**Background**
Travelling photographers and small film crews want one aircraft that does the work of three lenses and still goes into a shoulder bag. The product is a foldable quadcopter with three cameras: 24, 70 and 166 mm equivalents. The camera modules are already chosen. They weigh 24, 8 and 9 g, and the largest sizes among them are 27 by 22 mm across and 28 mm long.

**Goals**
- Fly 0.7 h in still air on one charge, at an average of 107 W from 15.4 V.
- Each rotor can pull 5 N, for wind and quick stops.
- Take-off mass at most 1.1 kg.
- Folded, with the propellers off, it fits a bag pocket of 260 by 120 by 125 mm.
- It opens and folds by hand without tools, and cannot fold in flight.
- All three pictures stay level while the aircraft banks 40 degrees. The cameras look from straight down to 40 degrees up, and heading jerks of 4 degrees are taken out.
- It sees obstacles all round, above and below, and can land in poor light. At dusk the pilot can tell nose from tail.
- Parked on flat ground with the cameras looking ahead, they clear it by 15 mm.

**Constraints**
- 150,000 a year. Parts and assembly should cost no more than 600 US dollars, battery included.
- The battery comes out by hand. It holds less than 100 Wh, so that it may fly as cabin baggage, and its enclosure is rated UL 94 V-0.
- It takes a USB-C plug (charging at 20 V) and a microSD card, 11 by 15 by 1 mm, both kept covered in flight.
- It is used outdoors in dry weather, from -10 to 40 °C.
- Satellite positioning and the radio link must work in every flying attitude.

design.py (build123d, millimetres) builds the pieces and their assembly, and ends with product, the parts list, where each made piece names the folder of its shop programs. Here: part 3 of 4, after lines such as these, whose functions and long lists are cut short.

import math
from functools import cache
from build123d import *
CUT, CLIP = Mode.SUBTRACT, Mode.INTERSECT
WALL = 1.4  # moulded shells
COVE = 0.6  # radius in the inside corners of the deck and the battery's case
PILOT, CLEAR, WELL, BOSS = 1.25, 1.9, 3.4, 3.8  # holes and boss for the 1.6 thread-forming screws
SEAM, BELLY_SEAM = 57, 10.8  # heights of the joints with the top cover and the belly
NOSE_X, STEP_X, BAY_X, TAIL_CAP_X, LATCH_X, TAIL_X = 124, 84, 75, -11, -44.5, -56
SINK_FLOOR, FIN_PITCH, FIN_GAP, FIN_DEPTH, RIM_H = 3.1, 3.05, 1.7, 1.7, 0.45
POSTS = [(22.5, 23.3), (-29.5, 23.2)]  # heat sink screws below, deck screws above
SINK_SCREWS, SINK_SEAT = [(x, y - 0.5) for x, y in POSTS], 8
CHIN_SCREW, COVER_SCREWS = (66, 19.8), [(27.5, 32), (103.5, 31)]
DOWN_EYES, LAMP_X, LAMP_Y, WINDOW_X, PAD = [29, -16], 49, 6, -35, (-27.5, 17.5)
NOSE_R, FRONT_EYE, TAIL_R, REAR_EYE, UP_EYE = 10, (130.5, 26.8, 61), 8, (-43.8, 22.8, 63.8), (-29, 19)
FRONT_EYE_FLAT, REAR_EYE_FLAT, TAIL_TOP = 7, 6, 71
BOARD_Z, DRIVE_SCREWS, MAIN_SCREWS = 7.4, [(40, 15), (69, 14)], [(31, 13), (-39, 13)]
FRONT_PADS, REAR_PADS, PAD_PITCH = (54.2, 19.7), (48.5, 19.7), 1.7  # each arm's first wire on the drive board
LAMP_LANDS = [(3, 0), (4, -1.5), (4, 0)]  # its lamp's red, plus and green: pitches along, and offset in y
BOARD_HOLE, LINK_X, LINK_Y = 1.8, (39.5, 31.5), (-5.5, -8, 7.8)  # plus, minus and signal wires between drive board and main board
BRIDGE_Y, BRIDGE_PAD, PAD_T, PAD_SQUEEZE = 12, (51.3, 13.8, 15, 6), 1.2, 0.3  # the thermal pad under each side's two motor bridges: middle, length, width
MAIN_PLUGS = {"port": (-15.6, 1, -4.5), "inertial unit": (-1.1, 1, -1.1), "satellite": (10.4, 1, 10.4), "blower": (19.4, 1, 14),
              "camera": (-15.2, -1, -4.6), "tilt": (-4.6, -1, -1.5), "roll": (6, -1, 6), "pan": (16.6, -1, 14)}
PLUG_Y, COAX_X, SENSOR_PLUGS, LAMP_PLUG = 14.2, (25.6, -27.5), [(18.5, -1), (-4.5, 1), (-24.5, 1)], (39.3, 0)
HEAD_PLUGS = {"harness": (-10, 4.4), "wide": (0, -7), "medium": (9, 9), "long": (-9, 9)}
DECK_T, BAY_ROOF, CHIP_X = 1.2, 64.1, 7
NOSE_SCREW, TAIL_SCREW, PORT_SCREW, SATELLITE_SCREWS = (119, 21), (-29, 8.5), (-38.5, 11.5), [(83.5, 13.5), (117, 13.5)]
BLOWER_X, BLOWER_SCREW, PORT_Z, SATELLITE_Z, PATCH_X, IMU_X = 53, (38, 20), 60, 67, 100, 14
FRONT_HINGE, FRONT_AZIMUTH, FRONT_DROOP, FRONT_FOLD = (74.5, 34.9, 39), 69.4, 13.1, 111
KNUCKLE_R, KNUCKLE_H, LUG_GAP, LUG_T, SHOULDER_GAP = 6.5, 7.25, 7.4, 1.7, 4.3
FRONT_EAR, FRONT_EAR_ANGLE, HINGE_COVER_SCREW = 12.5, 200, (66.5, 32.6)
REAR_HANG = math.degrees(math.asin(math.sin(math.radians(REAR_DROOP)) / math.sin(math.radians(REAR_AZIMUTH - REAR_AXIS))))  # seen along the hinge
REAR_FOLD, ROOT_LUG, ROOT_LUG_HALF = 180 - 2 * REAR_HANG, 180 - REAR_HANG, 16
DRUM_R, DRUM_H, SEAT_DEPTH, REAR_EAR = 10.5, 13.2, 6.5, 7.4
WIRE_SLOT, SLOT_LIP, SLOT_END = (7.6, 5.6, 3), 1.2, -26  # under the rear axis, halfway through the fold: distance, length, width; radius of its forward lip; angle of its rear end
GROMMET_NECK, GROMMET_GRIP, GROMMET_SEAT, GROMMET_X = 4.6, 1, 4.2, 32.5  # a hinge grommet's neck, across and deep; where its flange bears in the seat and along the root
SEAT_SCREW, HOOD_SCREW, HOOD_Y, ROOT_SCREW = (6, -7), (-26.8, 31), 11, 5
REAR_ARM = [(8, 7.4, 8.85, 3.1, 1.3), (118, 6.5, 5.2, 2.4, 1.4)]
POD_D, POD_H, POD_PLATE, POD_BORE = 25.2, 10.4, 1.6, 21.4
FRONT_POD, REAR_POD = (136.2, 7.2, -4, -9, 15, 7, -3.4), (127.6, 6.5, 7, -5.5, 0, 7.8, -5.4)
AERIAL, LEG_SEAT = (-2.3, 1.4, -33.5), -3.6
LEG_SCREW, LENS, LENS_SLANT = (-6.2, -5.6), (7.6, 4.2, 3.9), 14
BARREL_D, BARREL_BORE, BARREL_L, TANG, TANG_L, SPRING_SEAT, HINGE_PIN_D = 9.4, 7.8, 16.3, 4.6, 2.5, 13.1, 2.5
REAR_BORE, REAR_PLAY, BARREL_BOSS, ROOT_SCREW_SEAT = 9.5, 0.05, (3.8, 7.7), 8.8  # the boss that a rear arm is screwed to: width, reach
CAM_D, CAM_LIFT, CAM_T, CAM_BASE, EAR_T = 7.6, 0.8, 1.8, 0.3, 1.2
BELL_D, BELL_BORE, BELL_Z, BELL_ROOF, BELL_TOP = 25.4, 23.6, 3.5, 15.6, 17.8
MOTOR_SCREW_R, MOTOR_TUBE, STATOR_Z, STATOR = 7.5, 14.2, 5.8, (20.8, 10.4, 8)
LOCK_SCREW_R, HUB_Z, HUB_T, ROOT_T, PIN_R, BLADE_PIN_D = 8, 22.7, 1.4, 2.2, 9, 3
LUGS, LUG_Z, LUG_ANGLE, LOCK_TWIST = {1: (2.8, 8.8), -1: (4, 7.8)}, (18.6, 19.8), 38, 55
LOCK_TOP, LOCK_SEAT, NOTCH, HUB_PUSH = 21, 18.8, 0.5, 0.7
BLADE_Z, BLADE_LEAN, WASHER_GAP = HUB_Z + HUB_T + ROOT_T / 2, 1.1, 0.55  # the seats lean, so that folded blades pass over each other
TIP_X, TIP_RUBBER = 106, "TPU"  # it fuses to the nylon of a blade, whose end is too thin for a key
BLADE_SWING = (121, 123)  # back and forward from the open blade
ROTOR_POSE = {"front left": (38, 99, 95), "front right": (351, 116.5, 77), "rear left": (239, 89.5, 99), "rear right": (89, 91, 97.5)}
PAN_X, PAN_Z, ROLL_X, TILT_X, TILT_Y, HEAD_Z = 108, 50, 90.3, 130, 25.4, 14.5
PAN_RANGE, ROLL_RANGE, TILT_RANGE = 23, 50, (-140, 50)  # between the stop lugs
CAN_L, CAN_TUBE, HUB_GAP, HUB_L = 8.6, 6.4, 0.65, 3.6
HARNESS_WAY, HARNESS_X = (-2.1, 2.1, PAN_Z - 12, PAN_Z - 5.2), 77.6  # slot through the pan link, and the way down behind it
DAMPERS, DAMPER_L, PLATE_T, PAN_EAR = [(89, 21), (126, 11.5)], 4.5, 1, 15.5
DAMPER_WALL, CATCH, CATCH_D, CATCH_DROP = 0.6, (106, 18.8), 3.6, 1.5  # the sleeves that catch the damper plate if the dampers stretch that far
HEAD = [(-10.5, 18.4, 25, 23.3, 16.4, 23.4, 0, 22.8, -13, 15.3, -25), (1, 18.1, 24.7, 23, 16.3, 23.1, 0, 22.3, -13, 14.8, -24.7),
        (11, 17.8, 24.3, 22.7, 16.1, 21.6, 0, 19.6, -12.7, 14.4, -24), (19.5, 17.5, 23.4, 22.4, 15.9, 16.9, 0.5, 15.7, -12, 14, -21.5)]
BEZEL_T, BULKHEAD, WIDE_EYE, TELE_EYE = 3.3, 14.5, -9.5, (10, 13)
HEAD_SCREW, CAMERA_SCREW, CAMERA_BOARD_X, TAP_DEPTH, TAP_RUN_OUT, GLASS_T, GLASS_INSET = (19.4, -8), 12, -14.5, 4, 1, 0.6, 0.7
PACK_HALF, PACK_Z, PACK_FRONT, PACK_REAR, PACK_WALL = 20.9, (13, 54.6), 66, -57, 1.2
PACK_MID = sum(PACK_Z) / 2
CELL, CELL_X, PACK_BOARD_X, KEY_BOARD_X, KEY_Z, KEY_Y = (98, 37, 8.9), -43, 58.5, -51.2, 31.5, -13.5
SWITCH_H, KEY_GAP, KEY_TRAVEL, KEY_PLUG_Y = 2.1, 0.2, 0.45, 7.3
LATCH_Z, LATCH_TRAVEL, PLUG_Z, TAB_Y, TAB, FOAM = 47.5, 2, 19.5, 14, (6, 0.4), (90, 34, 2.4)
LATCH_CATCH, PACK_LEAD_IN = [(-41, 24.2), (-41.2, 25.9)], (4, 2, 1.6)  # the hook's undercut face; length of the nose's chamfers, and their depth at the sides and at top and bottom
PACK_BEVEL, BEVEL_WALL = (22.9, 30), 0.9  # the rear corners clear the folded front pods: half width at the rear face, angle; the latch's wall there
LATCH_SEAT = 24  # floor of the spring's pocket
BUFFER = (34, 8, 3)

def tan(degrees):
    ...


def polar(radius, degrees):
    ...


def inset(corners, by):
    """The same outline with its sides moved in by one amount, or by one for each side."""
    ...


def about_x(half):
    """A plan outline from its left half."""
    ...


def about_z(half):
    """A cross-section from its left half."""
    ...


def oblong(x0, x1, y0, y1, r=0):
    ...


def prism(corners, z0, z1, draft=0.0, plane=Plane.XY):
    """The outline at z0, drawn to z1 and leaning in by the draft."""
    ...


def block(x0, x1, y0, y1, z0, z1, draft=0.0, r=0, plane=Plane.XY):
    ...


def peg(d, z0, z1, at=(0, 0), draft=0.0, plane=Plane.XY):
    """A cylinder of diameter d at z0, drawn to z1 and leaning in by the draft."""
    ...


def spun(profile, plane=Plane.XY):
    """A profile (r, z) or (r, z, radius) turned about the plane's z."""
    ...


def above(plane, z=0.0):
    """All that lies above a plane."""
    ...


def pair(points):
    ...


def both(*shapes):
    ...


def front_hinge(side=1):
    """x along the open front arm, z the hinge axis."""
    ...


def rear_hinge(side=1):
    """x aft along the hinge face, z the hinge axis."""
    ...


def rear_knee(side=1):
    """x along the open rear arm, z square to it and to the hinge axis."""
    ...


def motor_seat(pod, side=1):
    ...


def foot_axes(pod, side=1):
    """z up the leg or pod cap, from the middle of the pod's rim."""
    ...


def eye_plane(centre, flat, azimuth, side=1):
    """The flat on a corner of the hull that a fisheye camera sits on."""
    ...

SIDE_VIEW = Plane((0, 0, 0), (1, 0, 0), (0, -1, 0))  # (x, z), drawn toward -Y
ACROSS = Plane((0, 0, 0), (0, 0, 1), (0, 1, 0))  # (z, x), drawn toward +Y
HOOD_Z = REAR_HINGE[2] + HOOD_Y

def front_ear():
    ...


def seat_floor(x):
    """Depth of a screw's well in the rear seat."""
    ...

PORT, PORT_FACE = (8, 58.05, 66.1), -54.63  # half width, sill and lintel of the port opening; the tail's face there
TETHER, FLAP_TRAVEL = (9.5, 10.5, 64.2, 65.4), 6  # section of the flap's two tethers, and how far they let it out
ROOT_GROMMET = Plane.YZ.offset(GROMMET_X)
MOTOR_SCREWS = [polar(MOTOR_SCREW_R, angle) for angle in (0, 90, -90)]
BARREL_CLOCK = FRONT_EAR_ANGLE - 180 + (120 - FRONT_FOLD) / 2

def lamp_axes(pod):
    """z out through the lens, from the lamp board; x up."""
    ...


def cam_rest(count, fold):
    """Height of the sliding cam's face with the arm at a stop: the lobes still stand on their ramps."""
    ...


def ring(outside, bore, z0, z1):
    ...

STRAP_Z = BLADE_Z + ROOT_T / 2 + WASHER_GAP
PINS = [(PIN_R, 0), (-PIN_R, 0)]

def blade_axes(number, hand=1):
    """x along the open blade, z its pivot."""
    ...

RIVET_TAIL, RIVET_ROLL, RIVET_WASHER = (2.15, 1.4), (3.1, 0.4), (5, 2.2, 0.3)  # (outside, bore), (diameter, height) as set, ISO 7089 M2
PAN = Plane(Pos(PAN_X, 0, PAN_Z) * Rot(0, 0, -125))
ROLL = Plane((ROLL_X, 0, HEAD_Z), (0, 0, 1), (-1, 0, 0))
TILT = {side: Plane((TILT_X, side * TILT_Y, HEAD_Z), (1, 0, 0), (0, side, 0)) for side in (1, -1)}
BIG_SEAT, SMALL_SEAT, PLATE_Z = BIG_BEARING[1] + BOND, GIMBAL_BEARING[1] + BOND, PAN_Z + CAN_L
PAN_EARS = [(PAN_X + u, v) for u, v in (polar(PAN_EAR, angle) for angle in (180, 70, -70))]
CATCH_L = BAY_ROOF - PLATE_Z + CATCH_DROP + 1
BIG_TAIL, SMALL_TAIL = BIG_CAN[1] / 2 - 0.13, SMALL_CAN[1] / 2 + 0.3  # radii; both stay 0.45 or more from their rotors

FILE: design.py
# ---------------------------------------------------------------- battery

def pack_half(way, wall=0.0):
    """The upper (1) or lower (-1) half of the case, or the room in it; its nose is chamfered all round, to find the tunnel."""
    height, half, front, (long, aside, down) = (PACK_Z[1] - PACK_Z[0]) / 2 - wall, PACK_HALF - wall, PACK_FRONT - wall, PACK_LEAD_IN
    section = about_z([(half, PACK_MID - way * bool(wall)), (half - 0.35, PACK_MID + way * height, 2.6 - wall)])
    side = [(LATCH_X - bool(wall), -2), (front, -2), (front - 0.4, height - down, COVE * bool(wall)), (front - 2 * long, height + down), (LATCH_X - bool(wall), height + down)]
    plan = about_x([(front + long, half - 2 * aside), (front - 2 * long, half + aside), (-60, half + aside)])
    return prism(section, -50, 70, plane=Plane.YZ) & prism([(x, PACK_MID + way * z, *r) for x, z, *r in side], -30, 30, plane=SIDE_VIEW) & prism(plan, PACK_MID - way * 2, PACK_MID + way * 23, 1)


def plug_window():
    return block(-10.1, 10.1, PLUG_Z - 3.1, PLUG_Z + 3.1, 63, 68, plane=Plane.YZ)


def pack_case(way):
    with BuildPart() as case:
        add(pack_half(way))
        add(pack_half(way, PACK_WALL), mode=CUT)
        for x in (PACK_BOARD_X - 1.2, PACK_BOARD_X + 1.1):  # slot for the pack board
            add(both(block(x, x + 1.1, 17.3, 20.3, PACK_MID + way * 17, PACK_MID + way * 20.2) & pack_half(way, 0.5)))
        if way < 0:  # a tongue along each side locates the halves for welding
            inner, outer = PACK_HALF - PACK_WALL + 0.02, PACK_HALF - 0.6
            add(both(prism([(inner, PACK_MID - 0.3), (outer, PACK_MID - 0.3), (outer, PACK_MID + 0.6, 0.25), (inner, PACK_MID + 0.6)], LATCH_X + 2, PACK_FRONT - 6.5, plane=Plane.YZ)))
            add(plug_window(), mode=CUT)
        else:
            rebate = [(PACK_HALF - 2, PACK_MID - 1), (PACK_HALF - 0.58, PACK_MID - 1), (PACK_HALF - 0.58, PACK_MID + 0.9, COVE), (PACK_HALF - 2, PACK_MID + 0.9)]
            add(both(prism(rebate, LATCH_X + 1.9, PACK_FRONT - 6.4, plane=Plane.YZ)), mode=CUT)
            guide = [(LATCH_X, PACK_Z[1]), (LATCH_X + 1.4, PACK_Z[1]), (LATCH_X + 1.25, LATCH_Z - 5), (LATCH_X + 0.12, LATCH_Z - 5)]  # the latches slide along these walls, and cannot cock
            add(both(prism(guide, -10, -PACK_HALF, plane=SIDE_VIEW) & pack_half(way)))
    return case.part


def make_upper_case():
    return pack_case(1)


def make_lower_case():
    return pack_case(-1)


PACK_CAP = about_z([(25.3, 55.6, 1.5), (25.3, 39.9, 1.5), (PACK_HALF, 39.9, COVE), (PACK_HALF - 0.3, PACK_Z[0], 2.6)])
KEY, KEY_FLANGE = (KEY_Y - 4.5, KEY_Y + 4.5, KEY_Z - 3.5, KEY_Z + 3.5), 0.6
CHARGE_LAMPS = [-3.5, 3, 9.5, 16]
KEY_SCREWS = [(y, 19) for y in (14, -14)]


def latch_slots():
    return both(block(PACK_REAR + 1.3, LATCH_X + 1, 22, 27, LATCH_Z - 5.15, LATCH_Z + 5.15))


def pack_bevel(deeper=0.0):
    """All outside the bevel on the pack's left rear corner."""
    half, angle = PACK_BEVEL
    return above(Plane((PACK_REAR, half, 0), z_dir=(*polar(1, 90 + angle), 0)), -deeper)


def make_battery_cap():
    inside = PACK_REAR + 1.3
    with BuildPart() as cap:
        add(prism(PACK_CAP, LATCH_X, PACK_REAR, 1, Plane.YZ))
        room = prism([(y, z, max(r, 1)) for y, z, r in inset(PACK_CAP, 1.25)], LATCH_X + 0.1, inside, 1, Plane.YZ)
        room -= block(-0.7, 0.7, LATCH_Z - 5, LATCH_Z + 5, inside - 0.2, LATCH_X - 0.5, 0.6, plane=Plane.YZ)  # spring seat
        add(room.fillet(COVE, room.faces().sort_by(Axis.X)[0].edges()), mode=CUT)
        add(both(*[block(14.5, 24.4, z, z + h, inside - 0.2, LATCH_X - 0.5, 0.6, plane=Plane.YZ) for z, h in ((LATCH_Z - 6.9, 1.6), (LATCH_Z + 5.2, 2.2))]))  # latch guides
        add([peg(BOSS, KEY_BOARD_X, inside - 0.2, at, -1, Plane.YZ) for at in KEY_SCREWS])
        sill = PACK_Z[0] + PACK_WALL
        tongue = [(inside - 0.2, sill - 0.1), (LATCH_X + 1, sill + 0.03), (LATCH_X + 1, sill + 1.05), (inside, sill + 1.2, COVE), (inside, sill + 2), (inside - 0.2, sill + 2)]
        add(prism(tongue, -20, 20, plane=SIDE_VIEW) & block(-17.5, 17.5, sill - 1, sill + 3, inside - 0.2, LATCH_X + 2, 0.6, plane=Plane.YZ))  # into the case
        add([*[peg(PILOT, KEY_BOARD_X + 1, inside + 0.3, at, plane=Plane.YZ) for at in KEY_SCREWS], block(*KEY, PACK_REAR - 1, inside + 0.1, r=1.5, plane=Plane.YZ),
             *[block(y - 0.5, y + 0.5, KEY_Z - 1.3, KEY_Z + 1.3, PACK_REAR - 1, inside + 0.1, r=0.45, plane=Plane.YZ) for y in CHARGE_LAMPS],
             *latch_slots(), *both(pack_bevel())], mode=CUT)
    return cap.part


def make_battery_latch():
    """A button with a hook that catches in the flank; z from the latch's middle."""
    rear, front = PACK_REAR + 1.45, LATCH_X - 0.15
    with BuildPart() as latch:
        add(block(-5, 5, rear, front, 13, 26.2, 0.5, 1, ACROSS))
        add(block(-6.3, 6.3, rear + 1, front - 1, 13, 14.45, plane=ACROSS))  # stop lugs
        add(prism([(front - 1, 22.7), (-37.2, 22.7), (-37.2, 23.9), (-40.2, LATCH_CATCH[1][1]), *LATCH_CATCH[::-1], (front - 1, LATCH_CATCH[0][1])], -2, 2))
        add([block(-3.7, 3.7, rear + 1.3, front - 1.3, 12, LATCH_SEAT, 0.5, 0.5, ACROSS) - pack_bevel(BEVEL_WALL), pack_bevel()], mode=CUT)
        add([block(-3.5, 3.5, x, x + 0.9, 26.1, 26.6, plane=ACROSS) for x in (-50.6, -48.7, -46.8)])  # grip
    return latch.part


LATCH_SPRING_L, LATCH_WIRE = LATCH_SEAT - 0.7, 0.7  # 4.6 N at rest, 7 N pressed home


def make_latch_spring():
    return ring(6, 6 - 2 * LATCH_WIRE, 0, LATCH_SPRING_L)


def make_power_key():
    """It floats between the cap and the switch; two posts meet the key board if it is forced."""
    inside = PACK_REAR + 1.3
    with BuildPart() as key:
        add(prism(inset(oblong(*KEY, 1.5), 0.15), inside + 0.1, PACK_REAR - 0.1, plane=Plane.YZ))
        add([prism(inset(oblong(*KEY, 1.5), -KEY_FLANGE), inside, inside + 1, plane=Plane.YZ), peg(2.2, inside, KEY_BOARD_X - SWITCH_H - KEY_GAP, (KEY_Y, KEY_Z), 1, Plane.YZ)])
        add([peg(1.6, inside, KEY_BOARD_X - KEY_TRAVEL - 0.2, (KEY_Y, KEY_Z + z), 1, Plane.YZ) for z in (3.2, -3.2)])
    return key.part


def make_cell():
    """A pouch whose two tabs pass through the pack board and are soldered on its open side."""
    with BuildPart() as cell:
        Box(*CELL, align=(Align.MIN, Align.CENTER, Align.CENTER))
        fillet(cell.edges().filter_by(Axis.X), 1.5)
        add(both(block(CELL[0] - 1, PACK_BOARD_X + 1.6 - CELL_X, TAB_Y - TAB[0] / 2, TAB_Y + TAB[0] / 2, -TAB[1] / 2, TAB[1] / 2)))
    return cell.part


def foam_pad(size):
    with BuildPart() as foam:
        Box(*size, align=(Align.MIN, Align.CENTER, Align.MIN))
    return foam.part


def make_cell_foam():
    """The case squeezes it by a quarter; the two leave the pouches 8 percent to swell."""
    return foam_pad(FOAM)


def make_cell_buffer():
    """Keeps the pouches off the pack board in a knock."""
    return foam_pad(BUFFER)


BLADES_Y = [-7.5, -4.5, -1.5, 1.5, 4.5, 7.5]


def make_battery_socket():
    with BuildPart() as socket:
        add(block(PACK_BOARD_X + 1, PACK_FRONT - PACK_WALL - 0.5, -10, 10, PLUG_Z - 3, PLUG_Z + 3))
        add([block(59.5, 67, y - 0.3, y + 0.3, PLUG_Z - 2.1, PLUG_Z + 2.1) for y in BLADES_Y], mode=CUT)
    return socket.part


def make_battery_plug():
    with BuildPart() as plug:
        add(block(PACK_FRONT + 0.05, 71.5, -11, 11, BOARD_Z + 1, PLUG_Z + 4))
        add([block(60, 67, y - 0.28, y + 0.28, PLUG_Z - 2, PLUG_Z + 2) for y in BLADES_Y])
    return plug.part


# ---------------------------------------------------------------- boards (underside on z = 0) and bought units

# outline, thickness, holes
BOARDS = {
    "drive": (about_x([(72.5, 17, 1), (62.5, 17, 1), (62.5, 21, 1), (36.5, 21, 1)]), 1, pair(DRIVE_SCREWS)),
    "main": (oblong(-42.5, 34.5, -16.5, 16.5, 2), 1, pair(MAIN_SCREWS)),
    "satellite": (oblong(80.5, 120, -16.5, 16.5, 2), 1, pair(SATELLITE_SCREWS)),
    "port": (about_x([(-34, 14, 1), (-51.5, 14, 1), (-53, 9.5)]), 0.8, pair([PORT_SCREW])),
    "belly lamp": (oblong(-5, 5, -10.3, 10.3, 2), 0.8, []),
    "arm lamp": (oblong(-3.7, 4.3, -2.3, 2.3, 0.5), 0.8, []),
    "camera": (oblong(-15.5, 15.5, -12, 12, 2), 0.8, [(CAMERA_SCREW, 0), (-CAMERA_SCREW, 0)]),
    "pack": (oblong(-19, 19, -19.3, 19.3, 2), 1, []),
    "key": (oblong(-18.5, 18.5, 15.8, 37, 1.5), 0.8, KEY_SCREWS),
}

TAB_SPOTS, TAB_SLOT = [(side * TAB_Y, (k - 1.5) * CELL[2]) for k in range(4) for side in (-1, 1)], (TAB[0] + 0.6, TAB[1] + 0.2)


def board(name):
    corners, thickness, holes = BOARDS[name]
    with BuildPart() as part:
        add(prism(corners, 0, thickness))
        if holes:
            add([peg(BOARD_HOLE, -1, 2, at) for at in holes], mode=CUT)
    return part.part


def make_drive_board():
    return board("drive")


def make_main_board():
    return board("main")


def make_satellite_board():
    return board("satellite")


def make_port_board():
    return board("port")


def make_belly_lamp_board():
    return board("belly lamp")


def make_arm_lamp_board():
    return board("arm lamp")


def make_camera_board():
    return board("camera")


def make_pack_board():
    with BuildPart() as slotted:
        add(board("pack"))
        with BuildSketch():
            with Locations(*TAB_SPOTS):
                SlotOverall(*TAB_SLOT)
        extrude(amount=BOARDS["pack"][1], mode=CUT)
    return slotted.part


def make_key_board():
    return board("key")


def slab(length, width, height, r=0.5):
    with BuildPart() as part:
        with BuildSketch():
            RectangleRounded(length, width, r)
        extrude(amount=height)
    return part.part


def vision_camera(flange, barrel, length):
    """z out of the lens, from under its flange."""
    f = flange / 2
    with BuildPart() as module:
        add(spun([(0, -length), (barrel / 2, -length), (barrel / 2, 0), (f, 0), (f, 0.9), (f - 0.4, 1.3), (f * 0.8, 1.3), (f * 0.72, 0.7), (f * 0.55, 0.7), (f * 0.3, 1.6, f * 0.5), (0, 1.6)]))
    return module.part


def make_usb_socket():
    """It stands on the port board, its mouth flush with the board's rear edge."""
    x, z = -53, PORT_Z + BOARDS["port"][1]
    with BuildPart() as socket:
        add(block(-4.47, 4.47, z, z + 3.16, x, x + 7.3, r=1.5, plane=Plane.YZ))
        add(block(-4.17, 4.17, z + 0.3, z + 2.86, x - 1, x + 6.2, r=1.2, plane=Plane.YZ), mode=CUT)
        add(block(-3.35, 3.35, z + 1.23, z + 1.93, x + 0.7, x + 6.4, plane=Plane.YZ))
    return socket.part


def make_card_socket():
    """It hangs under the port board, clear of the flap's rim."""
    x = -52.5
    with BuildPart() as socket:
        add(block(x, x + 15.2, -7, 7, PORT_Z - 1.85, PORT_Z))
        add(block(x - 1, x + 14.5, -5.55, 5.55, PORT_Z - 1.45, PORT_Z - 0.35), mode=CUT)
    return socket.part


def make_blower():
    """A scroll with its inlet on top and its outlet toward -x."""
    x, y = BLOWER_SCREW[0] - BLOWER_X, BLOWER_SCREW[1]
    with BuildPart() as blower:
        add(prism([(-19, -15, 0), (-8, -17.5, 0), (18, -17.5, 17), (18, 17.5, 17), (-8, 17.5, 0), (-19, 15, 0)], 0, 9))
        add(both(block(x - 2.3, x + 2.3, 14, y + 2.3, 3.5, 4.7, r=2)))
        add([peg(31, 1, 8), peg(24, 7, 10), block(-20, 0, -13, 13, 1, 8), *both(peg(CLEAR, 3, 6, (x, y)))], mode=CUT)
        add(peg(3, 0.5, 2.5))
    return blower.part

def make_impeller():
    with BuildPart() as impeller:
        add([peg(29, 1.4, 2), peg(13, 1.4, 7)])
        with BuildSketch(Plane.XY.offset(2)):
            with PolarLocations(11.7, 23):
                Rectangle(5.4, 0.6, rotation=25)
        extrude(amount=5.4)
        add(peg(3.06, 1, 2.55), mode=CUT)
    return impeller.part


def screw(length):
    """1.6 thread-forming pan head screw."""
    with BuildPart() as part:
        add(spun([(0, -length), (0.15, -length), (0.8, 1.28 - length), (0.8, 0), (1.5, 0), (1.5, 0.77), (1.05, 1.33), (0, 1.33)]))
        with BuildSketch(Plane.XY.offset(0.6)):
            RegularPolygon(0.7, 6)
        extrude(amount=1, mode=CUT)
    return part.part


def cap_screw(d, length):
    with BuildPart() as part:
        add(spun([(0, -length), (0.38 * d, -length), (d / 2, 0.12 * d - length), (d / 2, 0), (0.94 * d, 0), (0.94 * d, 0.9 * d), (0.87 * d, d), (0, d)]))
        with BuildSketch(Plane.XY.offset(0.45 * d)):
            RegularPolygon(0.75, 6, major_radius=False)
        extrude(amount=d, mode=CUT)
    return part.part


def make_e_clip():
    with BuildPart() as clip:
        with BuildSketch():
            Circle(2.25)
            Circle(0.95, mode=CUT)
            with Locations((1.5, 0)):
                Rectangle(3, 1.6, mode=CUT)
        extrude(amount=0.5)
    return clip.part


# ---------------------------------------------------------------- where each copy lies, what holds it, and the order of assembly

STANCE = Plane((0, 0, 136.13), (0, 0, 1), (0, 1, 0))
UP, DOWN, AHEAD, ASTERN = Vector(0, 0, 1), Vector(0, 0, -1), Vector(1, 0, 0), Vector(-1, 0, 0)
HERE, FLIP = Location(), Rot(180, 0, 0)
SIDES = {"left": 1, "right": -1}
ROTOR_HAND = {"front left": -1, "front right": 1, "rear left": 1, "rear right": -1}  # 1 turns anticlockwise, seen from above
places, locks, bodies, order = {}, {}, {"airframe": []}, []
joins, joints, stops, followers, springs, drives = [], [], [], [], [], []


def point(p):
    return [round(v, 3) for v in STANCE.from_local_coords(Vector(p))]


def way(v):
    return [round(c, 4) for c in STANCE.from_local_coords(Vector(v)) - STANCE.origin]


def copy(piece, at, body="airframe"):
    places.setdefault(piece, []).append(at.location if isinstance(at, Plane) else at)
    bodies.setdefault(body, []).append(name := f"{piece}-{len(places[piece])}")
    return name


def copies(piece, shape):
    return [STANCE.location * at * shape for at in places[piece]]


def step(steps, names, come=None, travel=25, **words):
    steps.append({"put": names, **({"from": way(come), "travel": travel} if come else {}), **words})


def put(steps, piece, at, come=None, body="airframe", on=None, by=None, travel=25, **words):
    """One copy in one step; it is joined to the copy "on" in the way "by"."""
    step(steps, [name := copy(piece, at, body)], come, travel, **words)
    if on:
        joins.append([name, on, by])
    return name


def put_group(steps, name, group, come, travel=40, **words):
    steps.append({"group": name, "steps": group})
    step(steps, ["@" + name], come, travel, **words)


def put_screws(steps, piece, seats, body="airframe", travel=22):
    """Screws that bear on parallel seats, each seat's z pointing to the head."""
    planes = [Plane(seat) if isinstance(seat, Location) else seat for seat in seats]
    step(steps, names := [copy(piece, plane, body) for plane in planes], planes[0].z_dir, travel)
    return names


def from_above(spots, z):
    return [Pos(x, y, z) for x, y in pair(spots)]


def from_below(spots, z):
    return [Pos(x, y, z) * FLIP for x, y in pair(spots)]


def hinge(name, on, moves, plane, sense=1, **words):
    joints.append({"name": name, "type": "hinge", "on": on, "moves": moves, "at": point(plane.origin), "axis": way(plane.z_dir * sense), **words})


def put_bearing(steps, kind, at, fixed, turning, housing):
    """A flanged bearing, pushed in up to its flange; gives its inner ring."""
    rings = [copy(f"{kind} bearing outer", at, fixed), copy(f"{kind} bearing inner", at, turning)]
    step(steps, rings, -at.z_dir, 15)
    joins.append([rings[0], housing, "press" if kind == "Rotor" else "glue"])
    return rings[1]


def cartridge(steps, name, kind, count, fold, fixed, turning, arm):
    """Pin, two face cams, spring and barrel, held together by a clip; fixed and turning are the places of the frame's and the arm's parts.
    A front one is built aside; a rear one is built into its seat, from both sides."""
    front, rest, axis = kind == "Front", cam_rest(count, fold), fixed.z_dir
    group = [] if front else steps
    cam = put(group, f"{kind} fixed cam", fixed, None if front else -axis)
    put(group, "Hinge pin", fixed, -axis)
    slider = put(group, f"{kind} sliding cam", turning.offset(rest), axis, f"{name} cam")
    spring = put(group, f"{kind} hinge spring", turning.offset(rest + CAM_T), axis, arm)
    barrel = put(group, "Hinge barrel" if front else "Rear barrel", turning, axis, arm)
    put(group, "Hinge clip", fixed.offset(BARREL_L + 0.03), -fixed.x_dir, travel=8)
    if front:
        put_group(steps, f"{name} cartridge", group, -axis, 30)
    joints.append({"name": f"{name} cam", "type": "slide", "on": arm, "moves": f"{name} cam", "at": point(turning.origin), "axis": way(axis), "range": [-0.1, CAM_BASE + 2 * CAM_LIFT + 0.1 - rest]})
    followers.append({"joint": f"{name} cam", "between": [slider, cam], "toward": -1})
    springs.append({"copy": spring, "from": [f"{name} cam", point(turning.offset(rest + CAM_T).origin)], "to": [arm, point(turning.offset(SPRING_SEAT).origin)]})
    return cam, slider, barrel


def turned(plane, degrees):
    return Plane(plane.location * Rot(0, 0, degrees))


def upturned(plane, z):
    return Plane(plane.location * Pos(0, 0, z) * FLIP)


def put_motor(steps, name):
    """An outrunner on its pod, with the propeller lock on its bell."""
    group, arm, rotor, seat = [], f"{name} arm", f"{name} rotor", rotor_seat(name)
    up, turning = seat.z_dir, turned(seat, ROTOR_POSE[name][0] + ROTOR_HAND[name] * (90 - LUG_ANGLE))
    base = put(group, "Motor base", seat, body=arm)
    put(group, "Lead grommet", seat, up, arm, base, "press")
    # The shaft is pressed into its lower bearing on an anvil. Each bearing then goes home under a sleeve that bears on both rings, the upper one with the shaft's head on the anvil.
    spindle = []
    inner = [put_bearing(spindle, "Rotor", seat, arm, rotor, base)]
    shaft = put(spindle, "Motor shaft", turning, -up, rotor, travel=30)
    put_group(group, f"{name} spindle", spindle, -up, 30)
    inner.append(put_bearing(group, "Rotor", upturned(seat, MOTOR_TUBE), arm, rotor, base))
    step(group, stator := [copy("Rotor stator", seat, arm), copy("Rotor windings", seat, arm)], up)
    put(group, "Motor shim", turning.offset(BELL_ROOF - 0.5), up, rotor)
    can = []
    bell = put(can, "Motor bell", turning, body=rotor, on=shaft, by="press")
    magnets = put(can, "Rotor magnets", turning, -up, rotor, bell, "glue")
    put_group(group, f"{name} bell", can, up)
    lock = put(group, "Propeller lock" if ROTOR_HAND[name] > 0 else "Clockwise lock", turning, up, rotor)
    put_screws(group, "Lock screw", [turning.location * Pos(x, 0, LOCK_SEAT) for x in (LOCK_SCREW_R, -LOCK_SCREW_R)], rotor)
    put(group, "Lock spring", turning.offset(BELL_TOP), up, rotor, bell, "press")
    put_group(steps, f"{name} motor", group, up)
    put_screws(steps, "Motor screw", [seat.location * Pos(*at, -POD_PLATE) * FLIP for at in MOTOR_SCREWS], arm)
    joins.extend([[stator[0], base, "glue"], *([race, shaft, "press"] for race in inner)])
    drives.append({"joint": rotor, "by": [stator[0], magnets], "rated": 0.06, "peak": 0.085, "speed": 45000})  # 0.0106 N m an ampere, 8 A from the bridge; it hovers at 0.04
    return lock


def put_propeller(name, lock):
    """Two blades riveted between hub and strap; pushed down and twisted into the lock."""
    group, rotor, turning, hand = [], f"{name} rotor", turned(rotor_seat(name), ROTOR_POSE[name][0]), ROTOR_HAND[name]
    up, Hand, (back, forward) = turning.z_dir, "Anticlockwise" if hand > 0 else "Clockwise", BLADE_SWING
    hinge(rotor, f"{name} arm", rotor, turning, hand)
    hub = put(group, f"{Hand} hub", turning, body=rotor, on=lock, by="snap")
    for number, fold in enumerate(blade_folds(name), 1):
        at, body, tipped = turned(Plane(turning.location * blade_axes(number, hand).location), hand * fold), f"{name} blade {number}", []
        blade = put(tipped, f"{Hand} blade", at, body=body)
        put(tipped, f"{Hand} tip", at.location * Pos(TIP_X, 0, 0), at.x_dir, body, blade, "overmould")
        put_group(group, body, tipped, up)
        washer = put(group, "Friction washer", turning.location * Pos(*PINS[number - 1], STRAP_Z - WASHER_GAP), up, rotor)
        hinge(body, rotor, body, at, hand, range=[round(-back - fold, 1), round(forward - fold, 1)], holds_by=[washer, blade], lifted=True,
              after={f"{name} blade {3 - number}": -blade_folds(name)[2 - number]})
    put(group, "Hub strap", turning, up, rotor)
    for x, y in PINS:
        backing = put(group, "Rivet washer", turning.location * Pos(x, y, HUB_Z - RIVET_WASHER[2]), -up, rotor)
        joins.append([put(group, "Blade pin", turning.location * Pos(x, y), up, rotor, hub, "stake"), backing, "stake"])
    put_group(order, f"{name} propeller", group, up, turn={"at": point(turning.origin), "axis": way(up), "angle": LOCK_TWIST * hand})


def put_foot(steps, name, piece, pod, side, plane, arm):
    """A leg or pod cap with its lamp."""
    group, axes = [], Plane(plane.location * foot_axes(pod, side).location)
    lamp = Plane(axes.location * lamp_axes(pod).location)
    shell = put(group, piece, axes, body=arm)
    lens = put(group, "Lamp lens", lamp, lamp.z_dir, arm, shell, "glue")
    put(group, "Arm lamp board", lamp.offset(-0.8), None, arm, lens, "glue", path=[way(lamp.z_dir * -1), way(lamp.x_dir * 25)])  # down the back of its slot, then into the lens
    if pod is FRONT_POD:
        x, y, z = AERIAL
        put(group, "Antenna", Plane(axes.from_local_coords((x, side * y - 0.5, z + 13)), axes.z_dir, axes.y_dir), axes.z_dir, arm, shell, "glue", 45)
    put_group(steps, f"{name} foot", group, -axes.z_dir)
    return shell, axes


def arm_axes(name):
    """The arm's axes, its pod and its side."""
    end, hand = name.split()
    side = SIDES[hand]
    return (front_hinge(side), FRONT_POD, side) if end == "front" else (rear_knee(side), REAR_POD, side)


def rotor_seat(name):
    plane, pod, side = arm_axes(name)
    return Plane(plane.location * motor_seat(pod, side).location)


def blade_folds(name):
    return -ROTOR_POSE[name][1], ROTOR_POSE[name][2]


def aimed(name, angle):
    """The rotor's turn that points its folded blades at that angle from the arm."""
    hub, back, forward = ROTOR_POSE[name]
    heading = hub - ROTOR_HAND[name] * (90 + (back - forward) / 2)
    return round(ROTOR_HAND[name] * ((angle - heading + 180) % 360 - 180))


def fit_rear_arm(hand, side):
    name, plane, knee, group = f"rear {hand}", rear_hinge(side), rear_knee(side), []
    arm, axis, mouth, Hand = f"{name} arm", plane.z_dir, plane.offset(-SEAT_DEPTH), hand.title()
    seat = put(group, f"{Hand} rear seat", plane)
    cam, slider, barrel = cartridge(group, name, "Rear", 2, REAR_FOLD, turned(mouth, 90 * side), turned(mouth, 90 - side * (90 + REAR_HANG)), arm)
    put_screws(group, "Screw", [mouth.location * Pos(0, side * REAR_EAR, -EAR_T - 0.05) * FLIP])
    put(group, "Hinge grommet", plane.location * Pos(0, -side * WIRE_SLOT[0], -GROMMET_SEAT), axis, on=seat, by="press")
    put_group(order, f"{name} seat", group, axis)
    put_screws(order, "Long screw", [plane.location * Pos(x, side * SEAT_SCREW[1], seat_floor(x)) for x in (SEAT_SCREW[0], -SEAT_SCREW[0])])
    put_screws(order, "Screw", [Pos(HOOD_SCREW[0], side * HOOD_SCREW[1], HOOD_Z - WALL) * FLIP])
    group, root = [], []
    tube_ = put(group, f"{Hand} rear arm", knee, body=arm)
    (x0, _, h0, _, t0), (x1, _, h1, _, t1) = REAR_ARM
    rise = (h0 - t0 - h1 + t1) / (x1 - x0)
    put(group, "Antenna", knee.location * Pos(60, 0, t0 - h0 + (60 - x0) * rise + 0.02) * Rot(0, -math.degrees(math.atan(rise)), 0), -knee.x_dir + knee.z_dir * -rise / 2, arm, tube_, "glue", 60)
    upper = put(root, f"{Hand} rear root", knee, body=arm, on=tube_, by="glue")
    lower = put(root, f"{Hand} root cover", knee, -knee.z_dir, arm, upper, "weld")
    joins.append([put(root, "Hinge grommet", knee.location * ROOT_GROMMET.location, knee.x_dir, arm, upper, "press"), lower, "press"])
    put_group(group, f"{name} root", root, -knee.x_dir)
    locks[name] = put_motor(group, name)
    joins.append([put_foot(group, name, f"{Hand} pod cap", REAR_POD, side, knee, arm)[0], tube_, "snap"])
    put_group(order, arm, group, axis)
    put_screws(order, "Machine screw", [Plane(plane.origin + axis * ROOT_SCREW - knee.z_dir * ROOT_SCREW_SEAT, knee.x_dir, -knee.z_dir)], arm)
    hinge(f"{name} fold", "airframe", arm, plane, -side, range=[0, round(REAR_FOLD, 1)], holds_by=[slider, cam], after={f"{name} rotor": aimed(name, 180)}, lifted=True)
    stops.extend({"joint": f"{name} fold", "at": at, "between": [piece, seat]} for at, piece in ((0, lower), (round(REAR_FOLD, 1), upper)))


def fit_front_arm(hand, side):
    name, plane, group = f"front {hand}", front_hinge(side), []
    arm, Hand, (u, v) = f"{name} arm", hand.title(), front_ear()
    tube_ = put(group, f"{Hand} front arm", plane, body=arm)
    locks[name] = put_motor(group, name)
    leg, axes = put_foot(group, name, f"{Hand} leg", FRONT_POD, side, plane, arm)
    put_screws(group, "Long screw", [axes.location * Pos(LEG_SCREW[0], side * LEG_SCREW[1], LEG_SEAT) * FLIP], arm)
    put_group(order, arm, group, plane.x_dir + plane.y_dir * 0.16 * side)
    mouth = BARREL_L - KNUCKLE_H
    cam, slider, barrel = cartridge(order, name, "Front", 3, FRONT_FOLD, upturned(turned(plane, side * FRONT_EAR_ANGLE), mouth), upturned(turned(plane, side * BARREL_CLOCK), mouth), arm)
    put_screws(order, "Screw", [plane.location * Pos(u, side * v, mouth + 0.05 + EAR_T)])
    put(order, f"{Hand} hinge cover", HERE, DOWN + Vector(0, side * 0.02, 0))
    put_screws(order, "Screw", [Pos(HINGE_COVER_SCREW[0], side * HINGE_COVER_SCREW[1], 24.2) * FLIP])
    after = {f"{name} rotor": aimed(name, -150 * side), f"rear {hand} rotor": aimed(f"rear {hand}", 180), f"rear {hand} fold": round(REAR_FOLD, 1)}
    hinge(f"{name} fold", "airframe", arm, plane, side, range=[0, FRONT_FOLD], holds_by=[slider, cam], after=after, lifted=True)
    stops.extend({"joint": f"{name} fold", "at": at, "between": [tube_, "Frame-1"]} for at in (0, FRONT_FOLD))


def fit_belly():
    group = []
    drive = put(group, "Drive board", Pos(0, 0, BOARD_Z))
    put(group, "Battery plug", HERE, UP, on=drive, by="solder")
    put_group(order, "drive board", group, DOWN)
    put_screws(order, "Screw", from_below(DRIVE_SCREWS, BOARD_Z))
    main = put(order, "Main board", Pos(0, 0, BOARD_Z + 1) * FLIP, DOWN)
    chip = put(order, "Processor", Pos(CHIP_X, 0, BOARD_Z) * FLIP, DOWN, on=main, by="solder")
    put_screws(order, "Screw", from_below(MAIN_SCREWS, BOARD_Z))
    put(order, "Thermal pad", Pos(CHIP_X, 0, BOARD_Z - 1.4) * FLIP, DOWN, on=chip, by="glue")
    for at in from_below([BRIDGE_PAD[:2]], BOARD_Z):  # 12 W at rated torque passes them and their vias with a rise of 35 K, into fins that lie in the rotors' wash
        put(order, "Bridge pad", at, DOWN, on=drive, by="glue")
    group = []
    sink = put(group, "Heat sink", HERE)
    for x in DOWN_EYES:
        put(group, "Downward camera", Pos(x, 0, 1.6) * FLIP, DOWN, on=sink, by="glue")
    reflector = put(group, "Lamp reflector", HERE, DOWN, on=sink, by="glue")
    put(group, "Belly lamp board", Pos(LAMP_X, 0, 4.4) * FLIP, UP, on=reflector, by="glue")
    put(group, "Infrared sensor", Pos(WINDOW_X, 0, SINK_FLOOR), UP, on=sink, by="glue")
    for side, turn in ((1, HERE), (-1, Pos(2 * WINDOW_X, 0, 0) * Rot(0, 0, 180))):
        put(group, "Infrared window", turn, DOWN, on=sink, by="glue")
        put(group, "Pad", Pos(PAD[0], side * PAD[1], 0), DOWN, on=sink, by="glue")
    put_group(order, "heat sink", group, DOWN)
    put_screws(order, "Screw", from_below(SINK_SCREWS, SINK_SEAT))
    put(order, "Chin cover", HERE, DOWN)
    put_screws(order, "Screw", from_below([CHIN_SCREW], 4))


def fit_deck():
    group, ports, cap = [], [], []
    deck = put(group, "Deck", HERE)
    port = put(ports, "Port board", Pos(0, 0, PORT_Z))
    put(ports, "USB socket", HERE, UP, on=port, by="solder")
    put(ports, "Card socket", HERE, DOWN, on=port, by="solder")
    put_group(group, "port board", ports, UP)
    put_screws(group, "Short screw", from_above([PORT_SCREW], PORT_Z + 0.8))
    shell = put(cap, "Tail cap", HERE)
    for side in SIDES.values():
        put(cap, "Fisheye camera", eye := eye_plane(REAR_EYE, REAR_EYE_FLAT, 135, side), eye.z_dir, on=shell, by="glue")
        put(cap, "Upward camera", Pos(UP_EYE[0], side * UP_EYE[1], TAIL_TOP - 1.2), UP, on=shell, by="glue")
    flap = put(cap, "Port flap", HERE, ASTERN, "port flap")
    joints.append({"name": "port flap", "type": "slide", "on": "airframe", "moves": "port flap", "at": point((TAIL_X, 0, sum(PORT[1:]) / 2)), "axis": way(ASTERN), "range": [0, FLAP_TRAVEL],
                   "holds_by": [flap, shell]})
    stops.extend({"joint": "port flap", "at": at, "between": [flap, shell]} for at in (0, FLAP_TRAVEL))
    foam = put(group, "Sensor foam", Pos(IMU_X, 0, SEAM), UP, on=deck, by="glue")
    put(group, "Inertial unit", Pos(IMU_X, 0, SEAM + 2), UP, on=foam, by="glue")
    fan = Plane((BLOWER_X, 0, SEAM))
    step(group, blower := [copy("Blower", fan), copy("Blower impeller", fan, "impeller")], UP)
    put_screws(group, "Screw", from_above([BLOWER_SCREW], SEAM + 4.7))
    hinge("blower", "airframe", "impeller", fan)
    drives.append({"joint": "blower", "by": blower, "rated": 0.0004, "peak": 0.0008, "speed": 48000})
    put_group(order, "deck", group, UP)
    put_screws(order, "Screw", from_above(POSTS, SEAM))
    put_group(order, "tail cap", cap, UP)
    put_screws(order, "Screw", from_below([TAIL_SCREW], 58.7), travel=70)


def put_gimbal_motor(steps, name, size, plane, can, fixed, turning, stall):
    """Bearings, angle sensor and stator in a can; gives the step that pushes the rotor's shaft through them and presses it into the next link."""
    large = size == "Large"
    inner = [put_bearing(steps, "Large" if large else "Gimbal", at, fixed, turning, can) for at in (plane, upturned(plane, CAN_TUBE))]
    put(steps, f"{size} angle sensor", plane, plane.z_dir, fixed, can, "glue")
    step(steps, stator := [copy(f"{size} stator", plane, fixed), copy(f"{size} windings", plane, fixed)], plane.z_dir)
    joins.append([stator[0], can, "glue"])

    def close(later, link):
        rotor = []
        shaft = put(rotor, "Gimbal shaft" if large else "Tilt shaft", plane, body=turning, on=link, by="press")
        cup = put(rotor, f"{size} rotor", plane, plane.z_dir, turning, shaft, "press")
        if large:
            put(rotor, "Long liner", plane, plane.z_dir, turning, shaft, "glue")
        put_group(later, f"{name} rotor", rotor, plane.z_dir, 20)
        joins.extend([race, shaft, "glue"] for race in inner)
        drives.append({"joint": name, "by": [stator[0], cup], "rated": stall / 2, "peak": stall, "speed": 100})  # 0.25 A and 1.5 W for long, 0.5 A for seconds
    return close


def camera_head():
    group, back, at, body = [], [], Pos(TILT_X, 0, HEAD_Z), "camera"
    facing = lambda x, y=0, z=0: Plane((TILT_X + x, y, HEAD_Z + z), (0, 1, 0), (1, 0, 0))
    housing = put(group, "Camera housing", at, body=body)
    for piece, y, z in (("Wide camera", 0, WIDE_EYE), ("Medium camera", *TELE_EYE), ("Long camera", -TELE_EYE[0], TELE_EYE[1])):
        put(group, piece, facing(BULKHEAD, y, z), ASTERN, body, housing, "glue", 40)
    put(back, "Camera back", at, body=body)
    put(back, "Camera board", facing(CAMERA_BOARD_X), AHEAD, body)
    put_screws(back, "Machine screw", [facing(CAMERA_BOARD_X + 0.8, y) for y in (CAMERA_SCREW, -CAMERA_SCREW)], body)
    put_group(group, "camera back", back, ASTERN)
    put_screws(group, "Machine screw", [upturned(facing(HEAD[0][0] - 1.4, y, z), 0) for y, z in ((side * HEAD_SCREW[0], HEAD_SCREW[1]) for side in (1, -1))], body)
    front = []
    bezel = put(front, "Bezel", at, body=body, on=housing, by="glue")
    put(front, "Cover glass", at, ASTERN, body, bezel, "glue")
    put_group(group, "bezel", front, AHEAD)
    return group, housing


def fit_gimbal():
    gimbal, link, fork = [], [], []
    yoke = put(fork, "Yoke", HERE, body="yoke")
    close_tilt = put_gimbal_motor(fork, "tilt", "Small", TILT[1], yoke, "yoke", "camera", 0.012)
    race = put_bearing(fork, "Gimbal", TILT[-1], "yoke", "camera", yoke)
    arm = put(link, "Pan link", HERE, body="pan link")
    put(link, "Harness grommet", Plane.YZ.offset(ROLL_X), ASTERN, "pan link", arm, "press")
    close_roll = put_gimbal_motor(link, "roll", "Large", ROLL, arm, "pan link", "yoke", 0.025)
    put_group(link, "yoke", fork, AHEAD, 60)
    close_roll(link, yoke)
    put(link, "Roll cap", ROLL, ROLL.z_dir, "pan link", arm, "glue")
    can = put(gimbal, "Pan can", HERE)
    close_pan = put_gimbal_motor(gimbal, "pan", "Large", PAN, can, "airframe", "pan link", 0.025)
    put_group(gimbal, "pan link", link, DOWN)
    close_pan(gimbal, arm)
    group, housing = camera_head()  # it comes after the roll and pan shafts, whose anvils stand in its place
    put_group(gimbal, "camera head", group, AHEAD, 60)
    close_tilt(gimbal, housing)
    joins.append([race, pivot := put(gimbal, "Tilt pivot", TILT[-1], TILT[-1].z_dir, "camera", housing, "press"), "glue"])
    put(gimbal, "Short liner", TILT[-1], TILT[-1].z_dir, "camera", pivot, "glue")
    over_head = [way(move) for move in (UP * 2, AHEAD * 2, UP * 17, AHEAD * 70)]  # off its lips, past the roll lug, and out between head and pan link
    put(gimbal, "Yoke cover", HERE, None, "yoke", yoke, "glue", path=over_head)
    for plane in TILT.values():
        put(gimbal, "Tilt cap", plane, plane.z_dir, "yoke", yoke, "glue")
    plate = put(gimbal, "Damper plate", HERE, UP)
    put_screws(gimbal, "Machine screw", [Pos(*at, PLATE_Z + PLATE_T) for at in PAN_EARS])
    for at in from_above(DAMPERS, PLATE_Z + PLATE_T):
        joins.append([put(gimbal, "Damper", at, UP, on=plate, by="snap"), "Deck-1", "snap"])
    put_group(order, "gimbal", gimbal, None, path=[way((0, 0, -3.5)), way((75, 0, 0))])
    catches = from_below([CATCH], BAY_ROOF - CATCH_L)
    step(order, [copy("Catch sleeve", at * FLIP) for at in catches], DOWN, 12)
    put_screws(order, "Catch screw", catches, travel=16)
    # The controller finds each axis's zero on these stops at power-up, and steers pan only 5 degrees each way.
    hinge("pan", "airframe", "pan link", PAN, range=[-PAN_RANGE, PAN_RANGE])
    hinge("roll", "pan link", "yoke", ROLL, -1, range=[-ROLL_RANGE, ROLL_RANGE])
    hinge("tilt", "yoke", "camera", TILT[-1], range=list(TILT_RANGE))
    for joint, between in zip(joints[-3:], ([arm, can], [yoke, arm], [housing, yoke])):
        stops.extend({"joint": joint["name"], "at": at, "between": between} for at in joint["range"])


def close_hull():
    satellite = put(order, "Satellite board", Pos(0, 0, SATELLITE_Z), UP)
    put(order, "Patch antenna", Pos(PATCH_X, 0, SATELLITE_Z + 1), UP, on=satellite, by="solder")
    put_screws(order, "Screw", from_above(SATELLITE_SCREWS, SATELLITE_Z + 1))
    cap = []
    shell = put(cap, "Nose cap", HERE)
    for side in SIDES.values():
        put(cap, "Fisheye camera", eye := eye_plane(FRONT_EYE, FRONT_EYE_FLAT, 45, side), eye.z_dir, on=shell, by="glue")
    put_group(order, "nose cap", cap, AHEAD)
    put_screws(order, "Screw", from_above([NOSE_SCREW], 68.3))
    put(order, "Top cover", HERE, UP)
    put_screws(order, "Screw", from_below(COVER_SCREWS[:1], SEAM - 1.3))
    put_screws(order, "Long screw", from_below(COVER_SCREWS[1:], BAY_ROOF - 1.3))

def fit_battery():
    pack, cap, pressed, body = [], [], {}, "battery"
    lower = put(pack, "Lower case", HERE, body=body)
    stack = []
    under = put(stack, "Cell foam", Pos(CELL_X + 4, 0, PACK_MID - 2 * CELL[2] - FOAM[2]), body=body, on=lower, by="glue")
    cells = [under := put(stack, "Cell", Pos(CELL_X, 0, PACK_MID + (k - 1.5) * CELL[2]), UP, body, under, "glue") for k in range(4)]
    put(stack, "Cell foam", Pos(CELL_X + 4, 0, PACK_MID + 2 * CELL[2]), UP, body, under, "glue")
    put(stack, "Cell buffer", Plane((CELL_X + CELL[0], 0, PACK_MID - BUFFER[0] / 2), UP, AHEAD), AHEAD, body, under, "glue")
    front = []
    bms = put(front, "Pack board", Plane((PACK_BOARD_X, 0, PACK_MID), (0, 1, 0), (1, 0, 0)), body=body)
    put(front, "Battery socket", HERE, AHEAD, body, bms, "solder")
    put_group(stack, "pack board", front, AHEAD, 15)
    joins.extend([cell, bms, "solder"] for cell in cells)
    put_group(pack, "cell stack", stack, UP, 45)
    upper = put(pack, "Upper case", HERE, UP, body, lower, "weld")
    end = put(cap, "Battery cap", HERE, body=body, on=lower, by="weld")
    joins.append([end, upper, "weld"])
    key = put(cap, "Power key", HERE, AHEAD, "power key")
    keys = Plane((KEY_BOARD_X + 0.8, 0, 0), (0, -1, 0), (-1, 0, 0))
    key_board = put(cap, "Key board", keys, AHEAD, body)
    joints.append({"name": "power key", "type": "slide", "on": body, "moves": "power key", "at": point((PACK_REAR, KEY_Y, KEY_Z)), "axis": way(AHEAD), "range": [0, KEY_TRAVEL]})
    stops.extend({"joint": "power key", "at": at, "between": [key, piece]} for at, piece in ((0, end), (KEY_TRAVEL, key_board)))
    put_screws(cap, "Short screw", [Plane((KEY_BOARD_X + 0.8, y, z), z_dir=AHEAD) for y, z in KEY_SCREWS], body)
    for hand, side in SIDES.items():
        latch, name, seat = [], f"{hand} latch", Vector((PACK_REAR + 1.3 + LATCH_X) / 2, side * 0.7, LATCH_Z)
        button = put(latch, "Battery latch", Pos(0, 0, LATCH_Z) * Rot(90 - 90 * side, 0, 0), body=name)
        spring = put(latch, "Latch spring", Plane(seat, z_dir=(0, side, 0)), Vector(0, -side, 0), body, travel=30)
        put_group(cap, name, latch, AHEAD)
        pressed[button] = way((0, -side * LATCH_TRAVEL, 0))
        joints.append({"name": name, "type": "slide", "on": body, "moves": name, "at": point(seat), "axis": way((0, -side, 0)), "range": [0, LATCH_TRAVEL]})
        springs.append({"copy": spring, "from": [body, point(seat)], "to": [name, point(seat + Vector(0, side * LATCH_SPRING_L, 0))]})
        stops.extend({"joint": name, "at": at, "between": [button, piece]} for at, piece in ((0, end), (LATCH_TRAVEL, upper)))
    put_group(pack, "battery cap", cap, ASTERN)
    aircraft = order[:]
    order.clear()
    put_group(order, "battery", pack, None)
    put_group(order, "aircraft", aircraft, AHEAD, 135, aside=pressed)  # it is the pack that moves, in from the tail with its latches pressed
    joints.insert(0, {"name": "battery", "type": "slide", "on": "airframe", "moves": body, "at": point((0, 0, PACK_MID)), "axis": way(ASTERN), "range": [0, 125], "comes_out": True,
                      "lifted": True, "holds_by": [button, "Frame-1"], "after": {**{f"{hand} latch": LATCH_TRAVEL for hand in SIDES}, "rear left rotor": aimed("rear left", 180)}})


def lay_out():
    put(order, "Frame", HERE)
    for hand, side in SIDES.items():
        fit_rear_arm(hand, side)
        fit_front_arm(hand, side)
    fit_deck()
    fit_gimbal()
    close_hull()
    fit_belly()  # every lead now hangs through the floor, and is plugged in on the open belly side of the boards
    fit_battery()
    for name, lock in locks.items():
        put_propeller(name, lock)


# ---------------------------------------------------------------- cables

cables = []
PHASE_D, LAMP_WIRE_D, COAX_D, FLEX_D, SOCKET_Z = 1.1, 0.5, 0.7, 0.3, 0.9
HARNESS_D, LEAD_D = 1.3, 1.2  # the camera's eight cores; a motor's seven, of 0.39 over AWG 32
SERVICE_LOOP = [(28.5, 0, 0), (25.6, 0, -4.6), (19, 0, -4.6), (18.4, 0, 4.9), (11.6, 1.2, 4.9)]  # corners of the wave in a rear arm's root, which holds 12 of slack


def cable(d, colour, corners, thickest=0.0):
    """A cable along corners (body, point), bent round each with a radius of 3.3 diameters: its own, or those of the thickest in its bundle."""
    spots = [Vector(p) for body, p in corners]
    runs = [(b - a).normalized() for a, b in zip(spots, spots[1:])]
    wants = [0, *(3.3 * max(d, thickest) * tan(a.get_angle(b) / 2) for a, b in zip(runs, runs[1:])), 0]
    rooms = [min(1, 0.95 * (b - a).length / max(p + q, 0.01)) for a, b, p, q in zip(spots, spots[1:], wants, wants[1:])]
    through = [[corners[0][0], point(spots[0]), way(runs[0])]]
    for k in range(1, len(spots) - 1):
        back = max(wants[k] * min(rooms[k - 1:k + 1]), 0.2)
        through += [[corners[k][0], point(spots[k] + run * along), way(run)] for run, along in ((runs[k - 1], -back), (runs[k], back))]
    cables.append({"d": d, "finish": f"{colour} rubber", "through": through + [[corners[-1][0], point(spots[-1]), way(runs[-1])]]})


def on(body, plane, side, *spots):
    return [(body, plane.from_local_coords((x, side * y, z))) for x, y, z in spots]


def hull(side, *spots):
    return on("airframe", Plane.XY, side, *spots)


def strand(route, side, a, b):
    """One wire of a bundle along (body, plane, point, across): a to the side."""
    spots, out = [plane.from_local_coords((x, side * y, z)) for body, plane, (x, y, z), across in route], []
    for k, (body, plane, at, (x, y, z)) in enumerate(route):
        legs = [(q - p).normalized() for p, q in zip(spots[max(k - 1, 0):k + 1], spots[max(k - 1, 0) + 1:k + 2])]
        run, bend = (legs[0] + legs[-1]).normalized(), legs[-1] - legs[0]
        normal = run.cross(plane.from_local_coords((x, side * y, z)) - plane.origin).normalized()
        aside, cos = normal.cross(run) * a + normal * b * side, run.dot(legs[0])
        out.append((body, spots[k] + aside + bend * (aside.dot(bend) / (4 * cos * (1 + cos)))))  # mitred, so that the wires stay apart between corners
    return out


def arm_route(name):
    plane, pod, side = arm_axes(name)
    arm, flat, upright, fore, air = f"{name} arm", (0, 1, 0), (0, 0, 1), (1, 0, 0), ("airframe", Plane.XY)
    if pod is FRONT_POD:
        return [(arm, plane, (116, 0, 0), flat), (arm, plane, (60, 0, 0), upright), (arm, plane, (9, 0.5, 0), upright), (arm, plane, (2.6, 5.8, 0), upright),
                (*air, (63, 23, 41), (1, 0, 1)), (*air, (57, 23, 25), fore)]
    # Between its two grommets the bundle is free: it swings about the seat's slot as the arm folds, and the service loop gives and takes the difference.
    hinge_, back, slot_y = rear_hinge(side), (0, -1, 0), -WIRE_SLOT[0]
    return [*((arm, plane, at, back) for at in ((108, 0, 0), (40, 0, 0), *SERVICE_LOOP)), (arm, hinge_, (10, -1.3, 6), (-0.6, 0.1, 0.8)), ("airframe", hinge_, (0, slot_y, -0.5), (-0.9, 0.1, 0.4)),
            ("airframe", hinge_, (0, slot_y, -9.6), (-1, 0, 0.2)), (*air, (-39.5, 19, 9), (1, 2, 1)), (*air, (-32, 17.8, 4.4), flat), (*air, (28, 17.8, 4.4), flat)]


def wire_arm(name):
    """Three phases, the lamp's three wires and the antenna's coax."""
    plane, pod, side = arm_axes(name)
    arm, route, seat, front = f"{name} arm", arm_route(name), rotor_seat(name), pod is FRONT_POD
    axes = Plane(plane.location * foot_axes(pod, side).location)
    sense, thickest = (1, 0) if front else (-1, PHASE_D)

    def landing(k, aside=0):
        x, y = FRONT_PADS if front else REAR_PADS
        x, y = x + PAD_PITCH * k * (1 if front else -1), y + aside
        return hull(side, (x, 23, 13.6), (x, y, BOARD_Z + 1)) if front else hull(side, (x - 4.5, y - 0.9, 4.4 + 0.6 * k), (x, y, BOARD_Z))

    for k, colour in enumerate(("black", "grey", "white")):
        a = (k - 1) * 1.15
        cable(PHASE_D, colour, on(arm, seat, side, (-8.4, sense * a, STATOR_Z - 1.3), (-8.4, sense * a, -5.2)) + strand(route, side, a, 0.5) + landing(k))
    for k, colour in enumerate(("red", "white", "green")):
        a, land = 0.55 * k, 1.2 * sense * (k - 1)
        head_ = on(arm, axes, side, (pod[5] - 0.8, land, pod[6] + 2.8), (pod[5] - 4, land, pod[6] + 2.8)) + on(arm, seat, side, (-9.5, sense * a, -7.2))
        cable(LAMP_WIRE_D, colour, head_ + strand(route, side, a, -0.5) + landing(*LAMP_LANDS[k]), thickest)
    coax = strand(route, side, -0.9, -0.55)
    if front:
        x, y, z = AERIAL
        cable(COAX_D, "grey", on(arm, axes, side, (x, y, z + 26), (x, 0, -1)) + on(arm, seat, side, (-10, -1, -7.3)) + coax + hull(side, (52.2, 23, 9.8), (37, 19.5, 9.9), (32, 18.5, BOARD_Z - 1.2), (COAX_X[0], PLUG_Y, BOARD_Z - 1.2)))
    else:
        cable(COAX_D, "grey", on(arm, plane, side, (47, 0, -5.2)) + coax[1:-1] + hull(side, (COAX_X[1], PLUG_Y, BOARD_Z - 1.2)), thickest)


def riser(name, top, beside=0.0):
    """From its socket's contacts on the main board's belly side, through the floor and up between the battery and the flank."""
    (x, side, way_up), z = MAIN_PLUGS[name], BOARD_Z - SOCKET_Z
    return hull(side, (x + beside, PLUG_Y - 1, z), (x + beside, 21.5, z), (way_up + beside, 23, 8.2 if way_up - x > 8 else 17), (way_up + beside, 23, top))


def wire_gimbal():
    """The leads are threaded bare through the shafts; their insulation-displacement plugs are pressed on afterwards."""
    flat, air, link, head_ = (0, 1, 0), ("airframe", Plane.XY), ("pan link", Plane.XY), Plane((TILT_X, 0, HEAD_Z))
    route = [(*air, (30, 24.6, 61.1), flat), (*air, (80.5, 23.3, 61.1), flat), (*air, (85, 13, 61.1), (1, 1, 0)), (*air, (96, 1, 61.1), flat), (*air, (101, 0, 64.6), flat), (*air, (PAN_X, 0, 64.6), flat),
             (*link, (PAN_X, 0, 41.2), flat), (*link, (91, 0, 41.2), flat), (*link, (HARNESS_X, 0, 37), flat)]
    yoke = lambda side, *spots: on("yoke", Plane.XY, side, *((x, y, HEAD_Z) for x, y in spots))
    roll_shaft = lambda side: on("pan link", Plane.XY, side, (HARNESS_X, 0.75, HEAD_Z + 0.7 * side)) + on("yoke", Plane.XY, side, (96.1, -1.3, HEAD_Z + 0.7 * side))
    y, z = HEAD_PLUGS["harness"]
    cable(HARNESS_D, "black", riser("camera", 63) + strand(route, -1, 0.75, 0) + roll_shaft(-1) + yoke(-1, (94.8, 16.2), (112.1, 31.1), (TILT_X, 32.6))
          + on("camera", head_, 1, (0, -16.5, 0), (-7, y - 2.5, z - 0.6), (CAMERA_BOARD_X + 2.8, y, z)))
    cable(LEAD_D, "grey", riser("tilt", 61.7) + strand(route, -1, -0.45, -0.7)[:-1] + strand(route, -1, -0.75, 0)[-1:] + roll_shaft(1) + yoke(1, (94.8, 16.2), (112.1, 31.1), (TILT_X - SMALL_TAIL, 31.1)))
    cable(LEAD_D, "grey", riser("roll", 60.4) + strand(route, -1, -0.45, 0.7)[:-1] + on("pan link", Plane.XY, 1, (84, 0.45, 38.1), (84, 0, HEAD_Z + BIG_TAIL)))
    cable(LEAD_D, "grey", riser("pan", 59.1) + hull(-1, (68, 23.3, 59.1), (80, 22.3, 56.5), (86, 15.5, 56.5)) + on("airframe", PAN, 1, (18, 0, 6.5), (BIG_TAIL, 0, 6.5)))
    # Each camera's flex lies in a fold, long enough to be plugged in with the back off.
    folds = {"wide": [(-7.5, -10, -7), (-8.6, -10, -7), (-8.6, 14, -7), (-10.8, 14, -7)], "medium": [(-5.5, 9, 7), (-6.7, 9, 7), (-6.7, 9, 21), (-10.6, 9, 21)],
             "long": [(-5, -3, 17), (-5, -0.5, 17), (6, -0.5, 17), (6, -0.5, 14), (-10.6, -0.5, 14)]}
    for name, fold in folds.items():
        cable(FLEX_D, "orange", on("camera", head_, 1, *fold, *((CAMERA_BOARD_X + x, *HEAD_PLUGS[name]) for x in (3.9, 2.6))))


def wire_belly():
    """What is bonded into the heat sink hangs on loops of 30 or more, and is plugged in with the sink held beside the belly."""
    plug, floor, (drive, main) = BOARD_Z - SOCKET_Z, SINK_FLOOR + 0.6, LINK_X
    for (start, edge), (x, toward) in zip(((DOWN_EYES[0], 5.05), (DOWN_EYES[1], 5.05), (WINDOW_X, 10)), SENSOR_PLUGS):
        turn = x - 3.9 * toward
        cable(FLEX_D, "orange", hull(-1, (start, edge, floor), (start, 15, floor), (turn, 15, floor), (turn, 2.5, floor), (turn, 0, plug), (x - 1.4 * toward, 0, plug)))
    x = LAMP_PLUG[0]
    for k, colour in ((1, "red"), (-1, "black")):
        z, turn = floor + 0.3 + 0.3 * k, x - 4 - 0.3 * k
        cable(LAMP_WIRE_D, colour, hull(1, (LAMP_X - 3, k, 4.6), (x + 2.5 - 0.3 * k, k, z), (x + 2.5, -13, z), (turn, -13, z), (turn, 0.4 * k, plug), (x - 1.4, 0.4 * k, plug)))
    for y, colour in zip(LINK_Y, ("red", "black")):
        cable(PHASE_D, colour, hull(1, (drive, y, BOARD_Z), (drive - 2, y, BOARD_Z - 1.4), (main + 2, y, BOARD_Z - 1.4), (main, y, BOARD_Z)))
    cable(FLEX_D, "orange", hull(1, *((x, LINK_Y[2], z) for x, z in ((drive - 1.4, plug), (drive - 2.7, plug), (drive - 2.7, floor), (main + 2.7, floor), (main + 2.7, plug), (main + 1.4, plug)))))
